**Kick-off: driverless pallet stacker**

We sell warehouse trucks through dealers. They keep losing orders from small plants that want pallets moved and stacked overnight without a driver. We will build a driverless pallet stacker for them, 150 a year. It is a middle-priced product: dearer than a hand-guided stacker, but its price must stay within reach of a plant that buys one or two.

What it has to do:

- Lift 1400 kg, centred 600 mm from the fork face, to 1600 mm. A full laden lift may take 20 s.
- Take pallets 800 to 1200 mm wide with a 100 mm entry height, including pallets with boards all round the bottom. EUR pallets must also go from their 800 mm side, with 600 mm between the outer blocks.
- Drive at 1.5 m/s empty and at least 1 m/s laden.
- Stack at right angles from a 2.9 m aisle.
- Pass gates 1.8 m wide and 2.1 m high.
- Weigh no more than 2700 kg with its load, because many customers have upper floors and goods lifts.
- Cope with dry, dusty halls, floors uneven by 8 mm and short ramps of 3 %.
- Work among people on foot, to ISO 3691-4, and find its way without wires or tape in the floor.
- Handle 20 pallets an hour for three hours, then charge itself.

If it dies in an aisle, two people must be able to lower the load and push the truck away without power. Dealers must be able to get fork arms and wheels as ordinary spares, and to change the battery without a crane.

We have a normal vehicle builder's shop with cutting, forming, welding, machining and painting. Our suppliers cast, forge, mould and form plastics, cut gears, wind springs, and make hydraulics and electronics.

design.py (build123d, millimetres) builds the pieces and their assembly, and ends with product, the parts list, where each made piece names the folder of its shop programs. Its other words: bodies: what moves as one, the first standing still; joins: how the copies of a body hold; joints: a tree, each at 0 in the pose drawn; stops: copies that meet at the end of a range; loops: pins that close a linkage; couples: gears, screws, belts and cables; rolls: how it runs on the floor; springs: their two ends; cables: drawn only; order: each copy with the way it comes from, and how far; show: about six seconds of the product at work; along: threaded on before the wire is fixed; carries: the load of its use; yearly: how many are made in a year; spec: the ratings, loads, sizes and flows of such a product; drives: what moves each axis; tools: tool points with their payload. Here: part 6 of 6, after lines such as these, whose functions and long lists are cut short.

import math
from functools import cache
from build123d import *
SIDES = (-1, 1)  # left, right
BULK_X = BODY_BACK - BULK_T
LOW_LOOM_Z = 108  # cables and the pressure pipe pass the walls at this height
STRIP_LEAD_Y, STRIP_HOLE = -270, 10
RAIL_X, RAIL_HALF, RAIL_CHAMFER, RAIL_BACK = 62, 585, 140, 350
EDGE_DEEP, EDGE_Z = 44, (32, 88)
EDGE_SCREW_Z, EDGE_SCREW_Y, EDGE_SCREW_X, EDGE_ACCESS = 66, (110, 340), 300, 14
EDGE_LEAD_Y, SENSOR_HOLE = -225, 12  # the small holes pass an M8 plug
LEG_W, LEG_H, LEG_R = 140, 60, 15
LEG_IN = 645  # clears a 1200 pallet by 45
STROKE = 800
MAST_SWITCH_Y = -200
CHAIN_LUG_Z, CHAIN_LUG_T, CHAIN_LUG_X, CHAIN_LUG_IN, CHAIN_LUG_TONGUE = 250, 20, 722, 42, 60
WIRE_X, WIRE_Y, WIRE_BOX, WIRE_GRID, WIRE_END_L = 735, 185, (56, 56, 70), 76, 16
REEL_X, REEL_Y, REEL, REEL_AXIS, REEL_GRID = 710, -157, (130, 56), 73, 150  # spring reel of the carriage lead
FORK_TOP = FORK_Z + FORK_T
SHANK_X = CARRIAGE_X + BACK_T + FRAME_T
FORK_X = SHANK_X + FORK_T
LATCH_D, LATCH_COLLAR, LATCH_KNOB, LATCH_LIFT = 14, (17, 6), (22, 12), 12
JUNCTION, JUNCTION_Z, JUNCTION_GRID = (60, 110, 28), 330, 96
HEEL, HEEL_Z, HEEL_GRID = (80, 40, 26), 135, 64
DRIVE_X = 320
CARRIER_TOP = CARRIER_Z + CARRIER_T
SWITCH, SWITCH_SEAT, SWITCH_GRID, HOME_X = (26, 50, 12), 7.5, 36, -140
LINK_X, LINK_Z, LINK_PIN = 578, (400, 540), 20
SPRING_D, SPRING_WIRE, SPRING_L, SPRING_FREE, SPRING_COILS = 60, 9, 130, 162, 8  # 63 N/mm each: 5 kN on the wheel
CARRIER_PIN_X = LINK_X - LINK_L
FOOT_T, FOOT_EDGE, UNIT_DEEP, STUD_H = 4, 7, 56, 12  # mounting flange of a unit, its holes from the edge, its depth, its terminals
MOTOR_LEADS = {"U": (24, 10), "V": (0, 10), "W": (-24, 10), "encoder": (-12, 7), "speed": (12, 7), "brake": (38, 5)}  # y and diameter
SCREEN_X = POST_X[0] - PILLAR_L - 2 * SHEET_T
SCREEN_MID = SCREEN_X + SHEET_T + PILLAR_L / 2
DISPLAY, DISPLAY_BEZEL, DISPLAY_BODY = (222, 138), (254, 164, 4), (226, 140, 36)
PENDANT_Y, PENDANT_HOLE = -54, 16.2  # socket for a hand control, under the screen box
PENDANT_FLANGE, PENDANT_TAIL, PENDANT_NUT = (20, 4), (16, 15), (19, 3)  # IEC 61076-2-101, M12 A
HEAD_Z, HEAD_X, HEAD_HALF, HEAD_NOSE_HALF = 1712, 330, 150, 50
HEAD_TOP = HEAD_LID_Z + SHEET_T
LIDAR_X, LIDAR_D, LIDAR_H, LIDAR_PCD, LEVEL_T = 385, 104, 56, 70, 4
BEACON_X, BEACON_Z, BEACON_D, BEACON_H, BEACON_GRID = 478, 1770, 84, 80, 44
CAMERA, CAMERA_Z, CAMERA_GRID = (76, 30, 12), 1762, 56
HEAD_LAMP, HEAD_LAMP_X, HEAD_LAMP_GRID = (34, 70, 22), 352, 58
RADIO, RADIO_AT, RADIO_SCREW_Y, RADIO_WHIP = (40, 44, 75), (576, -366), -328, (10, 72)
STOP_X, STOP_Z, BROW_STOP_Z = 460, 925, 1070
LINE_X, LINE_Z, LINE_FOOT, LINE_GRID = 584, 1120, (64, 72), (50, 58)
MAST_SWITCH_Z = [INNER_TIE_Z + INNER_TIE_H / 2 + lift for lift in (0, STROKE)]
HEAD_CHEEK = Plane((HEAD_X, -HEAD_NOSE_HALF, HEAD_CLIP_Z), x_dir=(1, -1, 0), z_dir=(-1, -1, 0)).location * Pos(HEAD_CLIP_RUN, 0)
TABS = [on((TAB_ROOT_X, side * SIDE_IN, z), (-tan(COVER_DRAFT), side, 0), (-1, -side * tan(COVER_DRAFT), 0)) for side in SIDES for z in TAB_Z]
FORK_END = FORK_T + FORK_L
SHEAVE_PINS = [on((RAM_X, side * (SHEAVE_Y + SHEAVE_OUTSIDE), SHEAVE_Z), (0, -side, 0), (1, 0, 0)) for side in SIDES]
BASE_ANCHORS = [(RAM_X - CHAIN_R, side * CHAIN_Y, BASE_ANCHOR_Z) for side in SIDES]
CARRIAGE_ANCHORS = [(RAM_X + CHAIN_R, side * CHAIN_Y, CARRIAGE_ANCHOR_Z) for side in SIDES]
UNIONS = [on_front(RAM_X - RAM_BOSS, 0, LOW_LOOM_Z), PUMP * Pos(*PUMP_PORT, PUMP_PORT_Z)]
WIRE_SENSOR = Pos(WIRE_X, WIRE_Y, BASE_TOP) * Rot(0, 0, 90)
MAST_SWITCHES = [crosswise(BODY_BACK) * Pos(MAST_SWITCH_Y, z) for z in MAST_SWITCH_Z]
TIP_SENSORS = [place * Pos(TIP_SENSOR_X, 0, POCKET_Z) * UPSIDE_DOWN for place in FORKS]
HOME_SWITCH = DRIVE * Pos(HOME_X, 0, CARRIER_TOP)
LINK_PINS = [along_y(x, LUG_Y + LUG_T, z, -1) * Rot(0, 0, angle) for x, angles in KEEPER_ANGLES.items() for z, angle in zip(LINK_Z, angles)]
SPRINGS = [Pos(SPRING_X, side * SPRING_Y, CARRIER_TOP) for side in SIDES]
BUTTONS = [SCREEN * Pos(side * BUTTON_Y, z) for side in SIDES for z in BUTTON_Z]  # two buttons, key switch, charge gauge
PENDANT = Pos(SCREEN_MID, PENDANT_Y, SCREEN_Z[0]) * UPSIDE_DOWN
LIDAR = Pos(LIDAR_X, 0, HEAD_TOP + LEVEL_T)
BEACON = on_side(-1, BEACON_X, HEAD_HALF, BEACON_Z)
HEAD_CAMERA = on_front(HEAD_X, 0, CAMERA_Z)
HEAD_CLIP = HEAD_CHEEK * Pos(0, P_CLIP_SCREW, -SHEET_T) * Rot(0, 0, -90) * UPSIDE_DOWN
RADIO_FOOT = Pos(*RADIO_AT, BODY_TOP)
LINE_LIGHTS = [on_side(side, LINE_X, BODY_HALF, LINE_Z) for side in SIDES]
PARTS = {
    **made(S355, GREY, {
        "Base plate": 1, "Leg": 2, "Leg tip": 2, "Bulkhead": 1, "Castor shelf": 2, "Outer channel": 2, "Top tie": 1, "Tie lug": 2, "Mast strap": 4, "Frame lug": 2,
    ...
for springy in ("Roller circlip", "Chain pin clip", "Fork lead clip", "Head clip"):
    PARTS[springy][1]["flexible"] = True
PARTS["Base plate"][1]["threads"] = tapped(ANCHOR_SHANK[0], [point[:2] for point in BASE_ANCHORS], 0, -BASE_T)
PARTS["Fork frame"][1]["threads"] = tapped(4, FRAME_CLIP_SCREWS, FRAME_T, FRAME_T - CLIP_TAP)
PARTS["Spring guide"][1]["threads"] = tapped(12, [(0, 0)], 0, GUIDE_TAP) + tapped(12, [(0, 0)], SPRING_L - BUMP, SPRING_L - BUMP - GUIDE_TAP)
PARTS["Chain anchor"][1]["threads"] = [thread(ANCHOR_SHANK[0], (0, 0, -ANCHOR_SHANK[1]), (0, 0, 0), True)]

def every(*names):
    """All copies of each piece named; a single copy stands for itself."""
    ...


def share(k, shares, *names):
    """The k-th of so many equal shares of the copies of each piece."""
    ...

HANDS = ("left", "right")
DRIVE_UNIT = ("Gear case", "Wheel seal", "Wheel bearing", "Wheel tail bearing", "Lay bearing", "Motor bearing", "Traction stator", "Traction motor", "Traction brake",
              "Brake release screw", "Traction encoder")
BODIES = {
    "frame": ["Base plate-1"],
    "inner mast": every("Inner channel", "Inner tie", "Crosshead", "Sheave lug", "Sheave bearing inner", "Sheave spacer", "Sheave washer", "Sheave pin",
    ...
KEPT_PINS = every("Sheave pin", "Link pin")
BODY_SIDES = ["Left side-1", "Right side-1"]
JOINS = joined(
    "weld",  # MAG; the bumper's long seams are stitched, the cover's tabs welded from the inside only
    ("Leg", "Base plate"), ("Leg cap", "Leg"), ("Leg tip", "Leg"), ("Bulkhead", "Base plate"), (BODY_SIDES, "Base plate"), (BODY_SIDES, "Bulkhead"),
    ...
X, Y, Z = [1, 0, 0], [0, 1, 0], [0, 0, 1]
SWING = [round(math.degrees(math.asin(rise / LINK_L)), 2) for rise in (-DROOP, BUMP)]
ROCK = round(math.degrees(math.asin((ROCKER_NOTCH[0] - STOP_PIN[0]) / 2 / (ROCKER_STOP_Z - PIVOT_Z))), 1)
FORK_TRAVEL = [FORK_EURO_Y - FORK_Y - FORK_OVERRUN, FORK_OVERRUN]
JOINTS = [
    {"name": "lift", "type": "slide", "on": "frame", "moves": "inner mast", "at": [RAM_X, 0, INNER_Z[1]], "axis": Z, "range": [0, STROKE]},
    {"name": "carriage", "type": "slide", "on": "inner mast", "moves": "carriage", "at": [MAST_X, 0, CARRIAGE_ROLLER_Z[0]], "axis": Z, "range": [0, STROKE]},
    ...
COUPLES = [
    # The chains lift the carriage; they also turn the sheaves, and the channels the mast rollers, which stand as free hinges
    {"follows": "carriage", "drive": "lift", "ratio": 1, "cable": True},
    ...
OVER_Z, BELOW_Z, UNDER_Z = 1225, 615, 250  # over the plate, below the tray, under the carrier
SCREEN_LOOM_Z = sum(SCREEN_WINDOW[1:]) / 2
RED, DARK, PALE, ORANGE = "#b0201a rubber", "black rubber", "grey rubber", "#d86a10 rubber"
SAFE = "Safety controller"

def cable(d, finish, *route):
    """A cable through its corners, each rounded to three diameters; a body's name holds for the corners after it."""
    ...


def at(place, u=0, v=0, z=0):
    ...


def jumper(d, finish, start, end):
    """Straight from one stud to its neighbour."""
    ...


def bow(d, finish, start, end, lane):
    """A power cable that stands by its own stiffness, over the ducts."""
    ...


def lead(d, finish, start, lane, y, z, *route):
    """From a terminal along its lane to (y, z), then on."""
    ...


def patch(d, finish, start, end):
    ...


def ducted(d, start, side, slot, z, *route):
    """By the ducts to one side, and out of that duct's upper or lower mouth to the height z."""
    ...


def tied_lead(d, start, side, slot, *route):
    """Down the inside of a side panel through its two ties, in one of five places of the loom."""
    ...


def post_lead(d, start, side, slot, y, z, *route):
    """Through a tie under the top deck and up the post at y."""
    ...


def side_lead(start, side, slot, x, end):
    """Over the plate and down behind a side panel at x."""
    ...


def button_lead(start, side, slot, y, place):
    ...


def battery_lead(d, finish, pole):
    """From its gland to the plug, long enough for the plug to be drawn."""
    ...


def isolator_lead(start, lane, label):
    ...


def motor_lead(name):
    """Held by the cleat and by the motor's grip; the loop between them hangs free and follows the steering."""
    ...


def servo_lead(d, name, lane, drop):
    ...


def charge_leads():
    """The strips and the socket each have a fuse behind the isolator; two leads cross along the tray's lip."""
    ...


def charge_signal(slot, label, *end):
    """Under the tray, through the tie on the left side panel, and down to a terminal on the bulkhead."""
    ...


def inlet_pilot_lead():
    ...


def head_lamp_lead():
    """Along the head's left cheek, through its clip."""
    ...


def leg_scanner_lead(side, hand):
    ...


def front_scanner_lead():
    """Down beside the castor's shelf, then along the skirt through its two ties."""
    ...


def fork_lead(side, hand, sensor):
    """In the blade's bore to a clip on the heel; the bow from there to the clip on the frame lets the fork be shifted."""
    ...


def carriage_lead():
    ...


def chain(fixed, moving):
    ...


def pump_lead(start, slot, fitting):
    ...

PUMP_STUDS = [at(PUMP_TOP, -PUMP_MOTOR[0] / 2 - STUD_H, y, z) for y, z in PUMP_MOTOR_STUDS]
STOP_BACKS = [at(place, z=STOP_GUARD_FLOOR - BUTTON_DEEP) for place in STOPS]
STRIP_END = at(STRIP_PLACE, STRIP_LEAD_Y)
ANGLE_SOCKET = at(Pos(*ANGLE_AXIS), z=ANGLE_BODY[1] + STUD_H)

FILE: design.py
# Supply rails; neither pole is bonded to the frame
#   Traction rail: battery 24 V, 360 A peak > plug > fuse 355 A > isolator > main contactor 400 A, in 50 mm2 cable; all return to the minus bar.
#     It feeds the traction controller (80 A, 200 A peak), the pump controller (160 A, limited to 200, fuse 200 A) and the servo drive (fuse 50 A).
#     While the pump runs, traction is held to 100 A: 310 A in all. The precharge resistor across the contactor keeps the controllers' capacitors full.
#   Charging, behind the isolator, in 35 mm2 cable: contact strips > a contactor in each pole > fuse 125 A > battery, 100 A; or a hand charger >
#     its socket > fuse 80 A > battery. The socket also wakes a flat truck.
#   Control rail: isolator > fuse 30 A > converter 24 V 15 A, which the key enables > computer with all that it feeds (2.5 A, fused at 4), safety
#     controller (1.6 A, fused at 3), lamp and valve board (3.2 A, fused at 5), traction logic with the brake (1.7 A, fused at 3), the other two
#     controllers' logic and the network switch (fused at 1 A each): 10 A in all.
# Drivers and inputs
#   Traction controller: traction motor (three 25 mm2 leads) and its encoder; its brake output goes to the coil through a safety relay.
#   Servo drive: steering motor, its encoder, the straight-ahead switch.
#   Pump controller: pump motor, ramped and at any speed.
#   Safety controller: three stop buttons, contact edge, three scanners, both mast switches, start and reset, the carriage lead (fork tip sensors and
#     pallet switch), the three contactors' mirror contacts, the strips' voltage, the charging socket's pilot contact, the hand control's socket, the
#     traction encoder's safe channels and the steering encoder. By speed, direction and angle it chooses the scanners' fields, and it holds 0.3 m/s
#     with the forks leading or raised. A stop drops all three contactors and the three controllers' safe torque off, and opens both cores of the
#     brake's and of the lowering valve's lead: the brake falls in and the valve shuts, whatever their drivers do. The valve's relay is shut only
#     while lowering is asked for, the charge contactors only at standstill on the charger. The truck can't drive off with a plug in the charging
#     socket, a charge contactor shut or the strips live.
#   Board: pump's run signal, charge contactors, lowering valve, beacon, head lamp, status strip and line lights, by switches with their own
#     current limit and thermal cut-out. It reads back the first three and the valve's current, and reads the pressure and height sensors. The wire
#     follows the carriage itself: if that stands while the valve is open (slack chains), or a switch sticks, the board reports it and the safety relay opens.
#   Computer: display, gauge, lidar, camera, radio; CAN to battery, controllers, board and safety controller; Ethernet to the safety controller.
#   A dead truck: a hand control with an enabling button drives it at 0.3 m/s without the computer; with no power at all, the knob on the manifold
#     lets the load down, the two release screws free the brake and the servo's handwheel turns the steering, all behind the cover.
# Signal leads have two or more cores and carry their own supply and return. Their plugs and the power cables' lugs aren't drawn
CABLES = [
    battery_lead(14, RED, "plus"),
    battery_lead(14, DARK, "minus"),
    battery_lead(5, PALE, "bus"),
    jumper(14, RED, ("Battery socket", "plus"), ("Main fuse", "upper")),
    bow(14, DARK, ("Battery socket", "minus"), ("Minus bar", "battery"), 246),
    isolator_lead(("Main fuse", "lower"), 246, "in"),
    isolator_lead(("Main contactor", "in"), 228, "out"),
    jumper(7, RED, ("Main contactor", "in"), ("Precharge resistor", "upper")),
    jumper(7, RED, ("Precharge resistor", "lower"), ("Main contactor", "out")),
    jumper(14, RED, ("Main contactor", "out"), ("Pump fuse", "lower")),
    bow(14, RED, ("Main contactor", "out"), ("Traction controller", "B+"), 246),
    jumper(14, DARK, ("Traction controller", "B-"), ("Minus bar", "traction")),
    bow(12, RED, ("Pump fuse", "upper"), ("Pump controller", "B+"), 226),
    jumper(12, DARK, ("Pump controller", "B-"), ("Minus bar", "pump")),
    *[lead(12, finish, ("Pump controller", pole), 250, *stud[1:], stud) for finish, pole, stud in zip((RED, DARK), ("M+", "M-"), PUMP_STUDS)],
    *charge_leads(),
    *[motor_lead(name) for name in MOTOR_LEADS],
    bow(10, RED, ("Main contactor", "in"), ("Branch fuses", "control in"), 210),
    jumper(7, RED, ("Pump fuse", "lower"), ("Branch fuses", "steering in")),
    jumper(5, RED, ("Branch fuses", "control out"), ("Converter", "supply")),
    patch(7, RED, ("Branch fuses", "steering out"), ("Steering controller", "supply")),
    patch(7, DARK, ("Steering controller", "return"), ("Minus bar", "steering")),
    patch(5, DARK, ("Converter", "return"), ("Minus bar", "converter")),
    *[patch(4, PALE, ("Converter", name.lower()), (f"{name} controller", "logic")) for name in ("Pump", "Traction", "Steering")],
    *[patch(4, PALE, (SAFE, name.lower()), (f"{name} controller", "stop")) for name in ("Pump", "Traction", "Steering")],
    patch(5, PALE, ("Converter", "computer"), ("Computer", "supply")),
    patch(5, PALE, ("Converter", "safety"), (SAFE, "supply")),
    patch(5, PALE, ("Converter", "lamps"), ("Board", "supply")),
    patch(4, PALE, ("Converter", "network"), ("Network switch", "supply")),
    patch(5, PALE, ("Computer", "network"), ("Network switch", "computer")),
    patch(5, PALE, ("Network switch", "safety"), (SAFE, "network")),
    patch(5, PALE, ("Computer", "bus"), ("Board", "bus")),
    patch(5, PALE, ("Board", "bus"), ("Steering controller", "bus in")),
    patch(5, PALE, ("Steering controller", "bus out"), ("Traction controller", "bus in")),
    patch(5, PALE, ("Traction controller", "bus out"), ("Pump controller", "bus in")),
    patch(5, PALE, ("Pump controller", "bus out"), (SAFE, "bus")),
    patch(5, PALE, ("Computer", "battery"), ("Battery socket", "bus")),
    patch(4, PALE, (SAFE, "contactor"), ("Main contactor", "coil")),
    patch(4, PALE, (SAFE, "mirror"), ("Main contactor", "mirror")),
    patch(4, PALE, ("Board", "pump run"), ("Pump controller", "run")),
    patch(5, PALE, ("Traction controller", "brake"), (SAFE, "brake in")),
    patch(4, PALE, ("Board", "charge coil"), (SAFE, "charge in")),
    charge_signal(0, "plus mirror", "Plus contactor", "mirror"),
    charge_signal(1, "plus coil", "Plus contactor", "coil"),
    charge_signal(2, "strips", "Strip monitor", "signal"),
    charge_signal(3, "minus mirror", "Minus contactor", "mirror"),
    charge_signal(4, "minus coil", "Minus contactor", "coil"),
    inlet_pilot_lead(),
    patch(4, PALE, ("Board", "valve"), (SAFE, "valve in")),
    patch(4, PALE, ("Board", "strip"), ("Cover socket", "strip in")),
    patch(4, PALE, (SAFE, "brow stop"), ("Cover socket", "stop in")),
    servo_lead(9, "motor", 255, 50),
    servo_lead(6, "encoder", 270, 20),
    lead(4, PALE, ("Steering controller", "home"), 145, -160, CARRIER_TOP + 5, "carrier", (145, 0, CARRIER_TOP + 5), at(HOME_SWITCH, -SWITCH[0] / 2, 0, 5)),
    ducted(5, (SAFE, "angle"), 1, 4, 520, (DRIVE_X + 70, 200, 520), "carrier", (*ANGLE_SOCKET[:2], 520), ANGLE_SOCKET),
    pump_lead((SAFE, "valve out"), 3, "valve"),
    pump_lead(("Board", "pressure"), 4, "pressure"),
    tied_lead(4, ("Board", "height"), 1, 3, (420, 365, UNDER_Z - 70), (420, 365, LOW_LOOM_Z), (560, WIRE_Y, LOW_LOOM_Z), (WIRE_X - WIRE_BOX[0] / 2, WIRE_Y, LOW_LOOM_Z)),
    *[leg_scanner_lead(side, hand) for side, hand in zip(SIDES, HANDS)],
    front_scanner_lead(),
    tied_lead(4, (SAFE, "edge"), -1, 2, (170, EDGE_LEAD_Y, UNDER_Z), (170, EDGE_LEAD_Y, EDGE_SCREW_Z), (RAIL_X, EDGE_LEAD_Y, EDGE_SCREW_Z)),
    tied_lead(4, (SAFE, "mast foot"), -1, 4, (580, -260, UNDER_Z), (580, MAST_SWITCH_Y, MAST_SWITCH_Z[0]), at(MAST_SWITCHES[0])),
    tied_lead(6, (SAFE, "carriage"), -1, 0, (560, -240, UNDER_Z), (560, REEL_Y, LOW_LOOM_Z), (REEL_X - REEL[1] / 2, REEL_Y, LOW_LOOM_Z)),
    ducted(4, (SAFE, "mast top"), -1, 0, OVER_Z, (BULK_X - 10, -300, OVER_Z), (BULK_X - 10, MAST_SWITCH_Y, MAST_SWITCH_Z[1]), at(MAST_SWITCHES[1])),
    *[side_lead((SAFE, f"{hand} stop"), side, 3, STOP_X + 60, end) for side, hand, end in zip(SIDES, HANDS, STOP_BACKS)],
    *[side_lead(("Board", f"{hand} line"), side, 4, LINE_X, at(place)) for side, hand, place in zip(SIDES, HANDS, LINE_LIGHTS)],
    ducted(5, ("Computer", "radio"), -1, 2, OVER_Z - 6, (*RADIO_AT, OVER_Z - 6), at(RADIO_FOOT)),

    # The cover's two leads hang in loops, so that it can be drawn off before they are unplugged
    lead(5, PALE, ("Cover socket", "stop"), 180, -250, 880, (180, 0, 880), (180, 0, BROW_STOP_Z), STOP_BACKS[2]),
    lead(4, PALE, ("Cover socket", "strip"), 220, -280, 930, (220, -200, 930), (220, STRIP_LEAD_Y, OVER_Z), (STRIP_END[0] + 4, STRIP_LEAD_Y, OVER_Z), STRIP_END),
    post_lead(6, ("Computer", "screen"), 1, 0, 12, SCREEN_LOOM_Z, (SCREEN_X + DISPLAY_BODY[2], 12, SCREEN_LOOM_Z)),
    post_lead(6, ("Computer", "lidar"), 1, 2, 0, HEAD_Z + 40, (LIDAR_X, 0, HEAD_Z + 40), at(LIDAR)),
    post_lead(5, ("Computer", "camera"), 1, 1, 56, CAMERA_Z, (LIDAR_X + 20, 56, CAMERA_Z), (HEAD_LAMP_X + 8, 0, CAMERA_Z), at(HEAD_CAMERA)),
    button_lead((SAFE, "start"), 1, 3, 42, BUTTONS[0]),
    button_lead((SAFE, "reset"), 1, 4, 30, BUTTONS[1]),
    button_lead(("Converter", "key"), -1, 0, -42, BUTTONS[2]),
    button_lead(("Computer", "gauge"), -1, 3, -30, BUTTONS[3]),
    post_lead(5, (SAFE, "pendant"), -1, 4, PENDANT_Y, SCREEN_LOOM_Z, (SCREEN_MID, PENDANT_Y, SCREEN_LOOM_Z), at(PENDANT, z=-PENDANT_TAIL[1])),
    head_lamp_lead(),
    post_lead(4, ("Board", "beacon"), -1, 1, -80, BEACON_Z, (BEACON_X, -80, BEACON_Z), at(BEACON)),
    carriage_lead(),
    *[fork_lead(*fork) for fork in zip(SIDES, HANDS, TIP_SENSORS)],
    cable(4, PALE, "carriage", (SHANK_X + 6, 0, HEEL_Z + HEEL[1] / 2), (SHANK_X + 6, 0, JUNCTION_Z - 110), (SHANK_X - 5, 0, JUNCTION_Z - 75), (SHANK_X - 5, 0, JUNCTION_Z - 42)),
    # Leaf chains BL 534 (49 kN each, 7.9 at the rated load) between their end links, and the height sensor's wire, drawn as cables
    *[chain(fixed, moving) for fixed, moving in zip(BASE_ANCHORS, CARRIAGE_ANCHORS)],
    cable(1, "steel", at(WIRE_SENSOR, z=WIRE_BOX[2] + STUD_H), "carriage", (WIRE_X, WIRE_Y, CHAIN_LUG_Z - WIRE_END_L)),
]

# ---------------------------------------------------------------- order of assembly

TOP, BELOW, FRONT, REAR, LEFT, RIGHT = Z, [0, 0, -1], [-1, 0, 0], X, [0, -1, 0], Y
OUTBOARD, INBOARD = (LEFT, RIGHT), (RIGHT, LEFT)


def put(way, travel, *names):
    return {"put": every(*names), "from": list(way), "travel": travel}


def thread_in(moves, *names):
    return {"put": every(*names), "path": [list(move) for move in moves]}


def in_turn(way, travel, *names):
    return [put(way, travel, name) for name in names]


def both_sides(ways, travel, *names):
    """The left half of the copies from the first way, the right half from the second."""
    return [put(way, travel, *share(k, 2, *names)) for k, way in enumerate(ways)]


def group(name, *steps):
    return {"group": name, "steps": list(steps)}


def start(*names):
    return {"put": every(*names)}


def bearing_steps(kind, k, shares, ways):
    """Both bearings of a wheel or sheave, with the spacer between them."""
    first, second = (share(2 * k + n, 2 * shares, f"{kind} bearing inner", f"{kind} bearing outer") for n in (0, 1))
    return [put(ways[0], 40, *first), put(ways[1], 80, *share(k, shares, f"{kind} spacer")), put(ways[1], 40, *second)]


def roller_steps(half):
    """The rollers of the inner mast (0) or of the carriage (1); the stubs of both sides are welded in first."""
    return [put(way, 50, *share(2 * half + k, 4, *names)) for names in (["Roller stub"], ["Roller inner", "Mast roller"], ["Roller circlip"], ["Pad shim"], ["Side pad"])
            for k, way in enumerate(OUTBOARD)]


def stop_steps(k, out, ring, *button):
    return [put(out, 30, ring), put(out, 80, *button), put([-v for v in out], 45, f"Button nut-{k + len(BUTTONS)}")]


def rocker_steps(k):
    """The two rollers of a leg are pressed up between their rockers, then hung in the tip."""
    name, washers = f"{HANDS[k]} rocker", share(k, 2, "Load washer")
    return [
        *[group(f"load wheel {n + 1}", start(*share(n, 4, "Load hub", "Load tyre")), *bearing_steps("Load", n, 4, OUTBOARD)) for n in (2 * k, 2 * k + 1)],
        *[group(f"rocker {n}", start(f"Rocker-{n}"), put(RIGHT, 20, f"Rocker bush-{n}")) for n in (2 * k + 1, 2 * k + 2)],
        group(name, start(*share(k, 2, "Load axle")), put(LEFT, 20, f"@rocker {2 * k + 1}"), put(RIGHT, 100, *washers[::2]),
              *in_turn(RIGHT, 100, f"@load wheel {2 * k + 1}", f"@load wheel {2 * k + 2}"), put(RIGHT, 30, *washers[1::2]), put(RIGHT, 20, f"@rocker {2 * k + 2}")),
        put(TOP, 100, f"@{name}"), put(OUTBOARD[k], 150, f"Rocker pin-{k + 1}"),
    ]


def anchor_steps(half):
    return [put(TOP, 30, *share(half, 2, "Chain link")), put(LEFT, 32, *share(half, 2, "Chain pin")), put(TOP, 15, *share(half, 2, "Chain pin clip"))]


def clip_steps(way, k, shares):
    return [put(way, 20, *share(k, shares, name)) for name in ("Fork lead clip", "Fork clip screw")]


FRAME_STEPS = [
    start("Base plate"), *both_sides(OUTBOARD, 60, "Leg"), put(FRONT, 40, "Leg cap"), put(REAR, 60, "Leg tip"), put(FRONT, 260, "Bulkhead"),
    put(TOP, 1300, *BODY_SIDES), put(TOP, 40, "Top deck"),
    *in_turn(FRONT, 300, "Frame lug", "Battery tray", "Battery rail-2", "Battery stop", "Battery rail-1", "Lead arm", "Spring shelf", "Panel lug", "Skirt end", "Castor shelf"),
    *in_turn(FRONT, 320, "Skirt", "Skirt deck", "Bumper ledge", "Bumper rail", "Scanner hood"), put(FRONT, 40, "Cover tab"),
    *[step for k, hand in enumerate(HANDS) for step in (
        group(f"{hand} duct", start(f"Cable duct-{k + 1}"), put(BELOW, 10, *share(k, 2, "Scanner roof nut"))), put(TOP, 80, f"@{hand} duct"))],
    *both_sides(OUTBOARD, 80, "Duct end"), put(REAR, 160, "Outer channel"), *both_sides(OUTBOARD, 100, "Mast strap"), *in_turn(TOP, 100, "Tie lug", "Top tie"),
]
PIN_STEPS = [group(pin, start(pin), put(-Plane(place).z_dir, 10, f"Pin keeper-{k + 1}")) for k, (pin, place) in enumerate(zip(KEPT_PINS, SHEAVE_PINS + LINK_PINS))]
# The bare frame hangs by its two sling eyes, and is lowered over drive and pump onto stands
DRIVE_STEPS = [
    *[step for k, name in enumerate(("lower link", "upper link")) for step in (
        group(name, start(f"Link-{k + 1}"), *[put(way, 30, *share(2 * k + n, 4, "Link bush")) for n, way in enumerate(OUTBOARD)]),)],
    group("carrier", start("Carrier"), put(TOP, 40, "Carrier lug")),
    group("drive", start("@carrier"), put(TOP, 30, "Stop pin"),
          put(BELOW, 40, "Slewing ring outer", "Slewing ring inner"), put(BELOW, 50, "Slewing ring screw"), put(BELOW, 40, "Ring gear"), put(BELOW, 50, "Ring gear screw"),
          put(BELOW, 360, *DRIVE_UNIT, "Wheel shaft", "Lay shaft", "Traction rotor"), put(BELOW, 45, "Gear case screw"),
          put(LEFT, 90, "Drive hub", "Drive tyre"), put(LEFT, 60, "Wheel screw"),
          put(TOP, 100, "Steering gearbox", "Steering motor", "Steering rotor", "Steering handwheel", "Steering output"), put(TOP, 35, "Steering motor screw"),
          *in_turn(BELOW, 50, "Pinion", "End washer-2", "End screw-2"),
          *in_turn(TOP, 40, "Proximity switch-3", "Flag sleeve"), put(TOP, 25, *share(2, 3, "Switch screw")), put(FRONT, 100, "Steering flag"), put(TOP, 60, "Flag screw"),
          put(TOP, 30, "Spring guide"), put(BELOW, 50, "Guide screw"), put(TOP, 30, "Guide stud"), put(TOP, 210, "Drive spring"),
          put(REAR, 70, "@lower link", "@upper link"), *in_turn(RIGHT, 130, "@Link pin-3", "@Link pin-4"), put(RIGHT, 20, *share(2, 3, "Keeper screw")),
          put(BELOW, 140, "Steering encoder", "Encoder pinion"), put(TOP, 35, "Steering encoder screw")),
    put(BELOW, 640, "@drive"), *[thread_in([(0, 0, 60), (0, 130 * SIDES[k % 2], 0), (-700, 0, 0)], nut) for k, nut in enumerate(every("Guide nut"))],
    *in_turn(RIGHT, 520, "@Link pin-1", "@Link pin-2"), put(RIGHT, 420, *share(1, 3, "Keeper screw")), put(RIGHT, 20, "Access plug"),
    group("pump", start("Pump block", "Lowering knob"), put(TOP, 30, "Pump motor"), put(BELOW, 240, "Pump tank"), *both_sides((TOP, BELOW), 30, "Pump flange screw"), put(FRONT, 20, "Pipe union-2")),
    put(BELOW, 660, "@pump"), put(FRONT, 30, "Pump screw"),
    group("ram", start("Ram barrel", "Ram rod"), put(FRONT, 20, "Pipe union-1")), put(TOP, 1320, "@ram"), put(TOP, 40, "Ram foot screw"),
    thread_in([(-50, 0, 0), (0, 0, -430)], "Pressure pipe"),
    put(FRONT, 20, "Bulkhead grommet"), *both_sides(INBOARD, 20, "Side grommet"), *both_sides(OUTBOARD, 20, "Duct grommet"), put(REAR, 20, "Skirt grommet"),
    *[put(way, 20, *every("Tie mount")[2 * k:2 * k + 2]) for k, way in enumerate((*INBOARD, BELOW))], put(RIGHT, 20, "Tie mount-7"),
    put(REAR, 20, *every("Tie mount")[7:]), put(FRONT, 20, "Power tie mount"),
    *in_turn(FRONT, 35, "Lead cleat", "Cleat screw"),
]
WHEEL_STEPS = [
    *rocker_steps(0), *rocker_steps(1), put(TOP, 45, "Axle set screw"), put(RIGHT, 50, "Rocker stop"),
    put(FRONT, 340, "Contact edge"), put(REAR, 80, *every("Edge screw")[:4]), put(RIGHT, 90, "Edge screw-5"), put(LEFT, 90, "Edge screw-6"),
    *[put(BELOW, 160, *share(k, 2, "Castor plate", "Castor fork", "Castor wheel")) for k in (0, 1)], put(BELOW, 160, "Castor screw"),
]
MAST_STEPS = [
    put(TOP, 40, "Base anchor nut"), put(TOP, 150, *share(0, 2, "Chain anchor")), *anchor_steps(0),
    *in_turn(TOP, 40, "Cable reel", "Reel screw", "Height sensor", "Height sensor screw"),
    put(REAR, 40, "Proximity switch-1", "Proximity switch-2"), put(REAR, 30, *every("Switch screw")[:4]),
    *[group(f"{hand} sheave", start(f"Sheave-{k + 1}"), *bearing_steps("Sheave", k, 2, (INBOARD[k], OUTBOARD[k]))) for k, hand in enumerate(HANDS)],
    group("carriage", start("Carriage back"), put(REAR, 40, "Fork frame"), *in_turn(FRONT, 60, "Carriage cheek", "Chain lug"), *roller_steps(1),
          put(TOP, 30, *share(0, 2, "Carriage anchor nut")), put(TOP, 150, *share(1, 2, "Chain anchor")), put(BELOW, 40, *share(1, 2, "Carriage anchor nut")),
          *anchor_steps(1), put(BELOW, 20, "Wire end"), *in_turn(RIGHT, 45, "Carriage clamp", "Carriage clamp screw"),
          *in_turn(REAR, 50, "Junction box", "Junction box screw", "Pallet switch", "Pallet switch screw"), *clip_steps(REAR, 1, 2)),
    group("crosshead", start("Crosshead"), put(BELOW, 40, "Sheave lug")),  # the lugs are bored in line before the channels go on
    group("inner mast", start("@crosshead"), put(BELOW, 40, "Inner channel"), put(FRONT, 40, "Inner tie"), *roller_steps(0),
          *[put(REAR, 120, f"@{hand} sheave") for hand in HANDS], put(REAR, 80, "Sheave washer"),
          *[step for k, way in enumerate(OUTBOARD) for step in (put(way, 95, f"@Sheave pin-{k + 1}"), put(way, 20, f"Keeper screw-{k + 1}"))],
          put(BELOW, 560, "@carriage")),
    put(TOP, 1320, "@inner mast"), *in_turn(TOP, 30, "End washer-1", "End screw-1"), thread_in([(0, 60, 0), (250, 0, 0)], "Ram stay"), put(FRONT, 80, "Ram stay screw"),
    *[step for k, hand in enumerate(HANDS) for step in (
        group(f"{hand} fork", start(f"Fork-{k + 1}"), put(BELOW, 30, f"Tip sensor-{k + 1}"), put(BELOW, 30, *share(k, 2, "Tip sensor screw")), *clip_steps(FRONT, k, 4)),
        put(OUTBOARD[k], 190, f"@{hand} fork"), put(TOP, 50, *share(k, 2, "Latch body", "Fork latch")))],
    put(TOP, 240, "Backrest"), put(REAR, 40, "Backrest screw"),
    group("charge pad", start("Charge pad"), put(LEFT, 40, "Charge strip"), *both_sides((RIGHT, RIGHT), 30, "Charge strip nut")),
    group("charge box", start("Charge box"), put(RIGHT, 10, "Charge pad nut")),
    group("charge bracket", start("Charge flange"), *in_turn(LEFT, 90, "Charge neck", "Charge back", "@charge box")),
    put(LEFT, 40, "@charge bracket"), put(RIGHT, 30, "Charge flange screw"), *in_turn(LEFT, 40, "@charge pad", "Charge pad screw"),
]
ELECTRIC_STEPS = [
    *both_sides(OUTBOARD, 30, "Line light", "Line lens"), *both_sides(OUTBOARD, 20, "Line light screw"),
    *[put(TOP, 40, *share(k, 3, "Scanner", "Scanner window")) for k in (0, 1)], *in_turn(TOP, 20, "Leg scanner screw", "Scanner roof", "Scanner roof screw"),
    put(FRONT, 40, *every("Contactor")[1:], "Strip monitor"), put(FRONT, 20, "Charge gear screw"),
    put(FRONT, 100, *share(2, 3, "Scanner", "Scanner window")), put(TOP, 20, "Front scanner screw"),
    put(LEFT, 35, "Isolator"), put(RIGHT, 20, "Isolator screw"), thread_in([(0, -16, 0), (-300, 0, 0)], "Charge inlet"), put(RIGHT, 20, "Inlet screw"),
    group("controller plate", start("Controller plate"), *in_turn(FRONT, 20, "Top-hat rail", "Rail screw"), put(FRONT, 20, "Safety controller", "Network switch"),
          put(FRONT, 40, "Traction controller", "Steering controller", "Pump controller", "Contactor-1", "Precharge resistor", "Minus bar", "Converter", "Fuse holder",
              "Pump fuse", "Branch fuses", "Charge fuses", "Computer", "Battery socket", "Cover socket"),
          *in_turn(FRONT, 20, "Unit screw", "Standoff", "Board", "Board screw", "Plate grommet", "Side duct", "Row duct")),
    put(FRONT, 120, "@controller plate"), put(FRONT, 30, "Plate screw"),
    put(RIGHT, 820, "Battery"), put(TOP, 25, "Battery screw"), thread_in([(50, 0, 0), (0, 170, 0)], "Battery plug"), *in_turn(RIGHT, 20, "Battery hatch", "Hatch screw"),
    *[step for k, way in enumerate(OUTBOARD) for step in (
        group(f"{HANDS[k]} stop", start(f"Stop plate-{k + 1}"), *stop_steps(k + 1, way, *share(k, 2, "Stop guard", "Stop button", "Stop head"))), put(way, 70, f"@{HANDS[k]} stop"))],
    *both_sides(OUTBOARD, 20, "Stop plate screw"),
    group("screen", start("Screen front"), put(FRONT, 50, "Display", "Display glass"), put(FRONT, 15, "Display screw"),
          *[put(FRONT, 60, *share(k, 2, "Button", "Button lens")) for k in (0, 1)], put(FRONT, 60, "Key switch", "Key"), put(FRONT, 60, "Gauge", "Gauge glass"),
          put(REAR, 50, *every("Button nut")[:len(BUTTONS)])),
    group("lid", start("Head lid"), *in_turn(TOP, 20, "Levelling plate", "Lidar"), put(BELOW, 25, "Lidar screw")),
    group("post", start("Post foot"), put(TOP, 30, "Post"), put(REAR, 30, "Post back"), *in_turn(FRONT, 100, "Screen bracket", "Screen back", "Screen wrap", "Screen floor"),
          put(FRONT, 100, *share(0, 2, "Pillar")), *in_turn(TOP, 100, "Head floor", "Head wall", "Head back"), put(TOP, 100, *share(1, 2, "Pillar")),
          put(LEFT, 30, "Beacon base", "Beacon dome"), put(RIGHT, 20, "Beacon screw"), put(FRONT, 20, "Camera"), put(REAR, 20, "Camera screw"),
          put(BELOW, 30, "Head lamp", "Head lamp lens"), put(BELOW, 20, "Head lamp screw"),
          put(Plane(HEAD_CHEEK).z_dir, 20, "Head clip screw"), *in_turn(Plane(HEAD_CLIP).z_dir, 15, "Head clip", "Head clip nut"),
          put(BELOW, 25, "Pendant socket"), put(TOP, 20, "Pendant nut")),
    thread_in([(0, 0, 20), (-140, 0, 0)], "@post"), put(TOP, 25, "Post screw"), put(FRONT, 70, "@screen"), put(FRONT, 20, *share(0, 2, "Pillar screw")),
    put(TOP, 30, "@lid"), put(TOP, 20, *share(1, 2, "Pillar screw")), *in_turn(TOP, 20, "Radio", "Radio screw"),
    group("cover", start("Cover"), *stop_steps(3, FRONT, "Stop disc", "Brow stop button", "Brow stop head"), put(TOP, 20, "Light strip")),
    put(FRONT, 500, "@cover"), *[step for k, tab in enumerate(TABS) for step in in_turn(Plane(tab).z_dir, 20, f"Cover sleeve-{k + 1}", f"Cover screw-{k + 1}")],
]

PAYLOAD, LOAD_CENTRE = 1400, 600
LOAD_POINT = [FORK_X + LOAD_CENTRE, 0, FORK_TOP]

product = {
    "name": "Driverless pallet stacker",
    "yearly": 150,
    "pieces": {name: piece for name, (_, piece) in PARTS.items()},
    "bodies": BODIES,
    "joins": JOINS,
    "joints": JOINTS,
    "stops": [
        *[{"joint": "lift", "at": end, "between": ["Ram rod-1", "Ram barrel-1"]} for end in (0, STROKE)],
        {"joint": "suspension", "at": SWING[0], "between": ["Guide nut-1", "Spring shelf-1"]},
        {"joint": "suspension", "at": SWING[1], "between": ["Spring guide-1", "Spring shelf-1"]},
        *[{"joint": f"{hand} fork", "at": end, "between": [f"Fork-{k + 1}", "Backrest-1"]} for k, hand in enumerate(HANDS) for end in FORK_TRAVEL],
        *[{"joint": f"{hand} latch", "at": end, "between": share(k, 2, "Fork latch", "Latch body")} for k, hand in enumerate(HANDS) for end in (0, LATCH_LIFT)],
        *[{"joint": f"{hand} rocker", "at": end, "between": [f"Rocker-{2 * k + 2}", f"Rocker stop-{k + 1}"]} for k, hand in enumerate(HANDS) for end in (-ROCK, ROCK)],
    ],
    "loops": [{"between": ["upper link", "carrier"], "at": [CARRIER_PIN_X, 0, LINK_Z[1]], "axis": Y}],
    "couples": COUPLES,
    "springs": [{"copy": copy, "from": ["carrier", list(at(place))], "to": ["frame", list(at(place, z=SPRING_L))]} for copy, place in zip(every("Drive spring"), SPRINGS)],
    "rolls": {"along": X, "driven_by": "traction", "wheels": [
        ["traction", "Drive tyre-1"], *[[f"load wheel {k + 1}", copy] for k, copy in enumerate(every("Load tyre"))],
        *[[f"{hand} castor wheel", copy] for hand, copy in zip(HANDS, every("Castor wheel"))]]},
    "drives": [
        {"joint": "traction", "by": ["Traction stator-1", "Traction rotor-1"], "rated": 105, "peak": 260, "speed": 745, "brake": True},  # 4.8 N m at 3000 rpm, 24:1; 1.5 m/s
        {"joint": "steering", "by": ["Steering motor-1", "Steering rotor-1"], "rated": 215, "peak": 430, "speed": 60},  # 1.27 N m at 3000 rpm, 200:1
        {"joint": "lift", "by": ["Ram barrel-1", "Ram rod-1"], "rated": 38300, "peak": 41200, "speed": 58, "brake": True},  # 195 and 210 bar at 6.8 l/min; its brake is the shut lowering valve
    ],
    "tools": [{"on": "Fork-1", "at": LOAD_POINT, "payload_kg": PAYLOAD}],
    "carries": [{"on": every("Fork"), "newtons": round(9.81 * PAYLOAD)}],
    "cables": CABLES,
    "order": FRAME_STEPS + PIN_STEPS + DRIVE_STEPS + WHEEL_STEPS + MAST_STEPS + ELECTRIC_STEPS,
    "show": [
        {"light": True, "seconds": 0.4},
        {"move": {"traction": 300}, "seconds": 1.2},
        {"move": {"lift": STROKE}, "seconds": 1.8},
        {"move": {"traction": 0}, "seconds": 1.2},
        {"move": {"lift": 100}, "seconds": 1.4},
        {"move": {"steering": 90}, "seconds": 0.8},
        {"move": {"steering": 0, "lift": 0}, "seconds": 0.8},
    ],
    "spec": {
        "size": [SHANK_X + FORK_END - RAIL_X + EDGE_DEEP, 2 * (LEG_IN + LEG_W), HEAD_TOP + LEVEL_T + LIDAR_H],
        "grams": 900000,
        "volts": 24,
        "watts": 4900,
        "flows": [{"of": "oil", "bar": 210, "in": list(at(UNIONS[1])), "out": list(at(UNIONS[0])), "bore": 8}],  # 6.8 l/min from pump to ram
    },
}
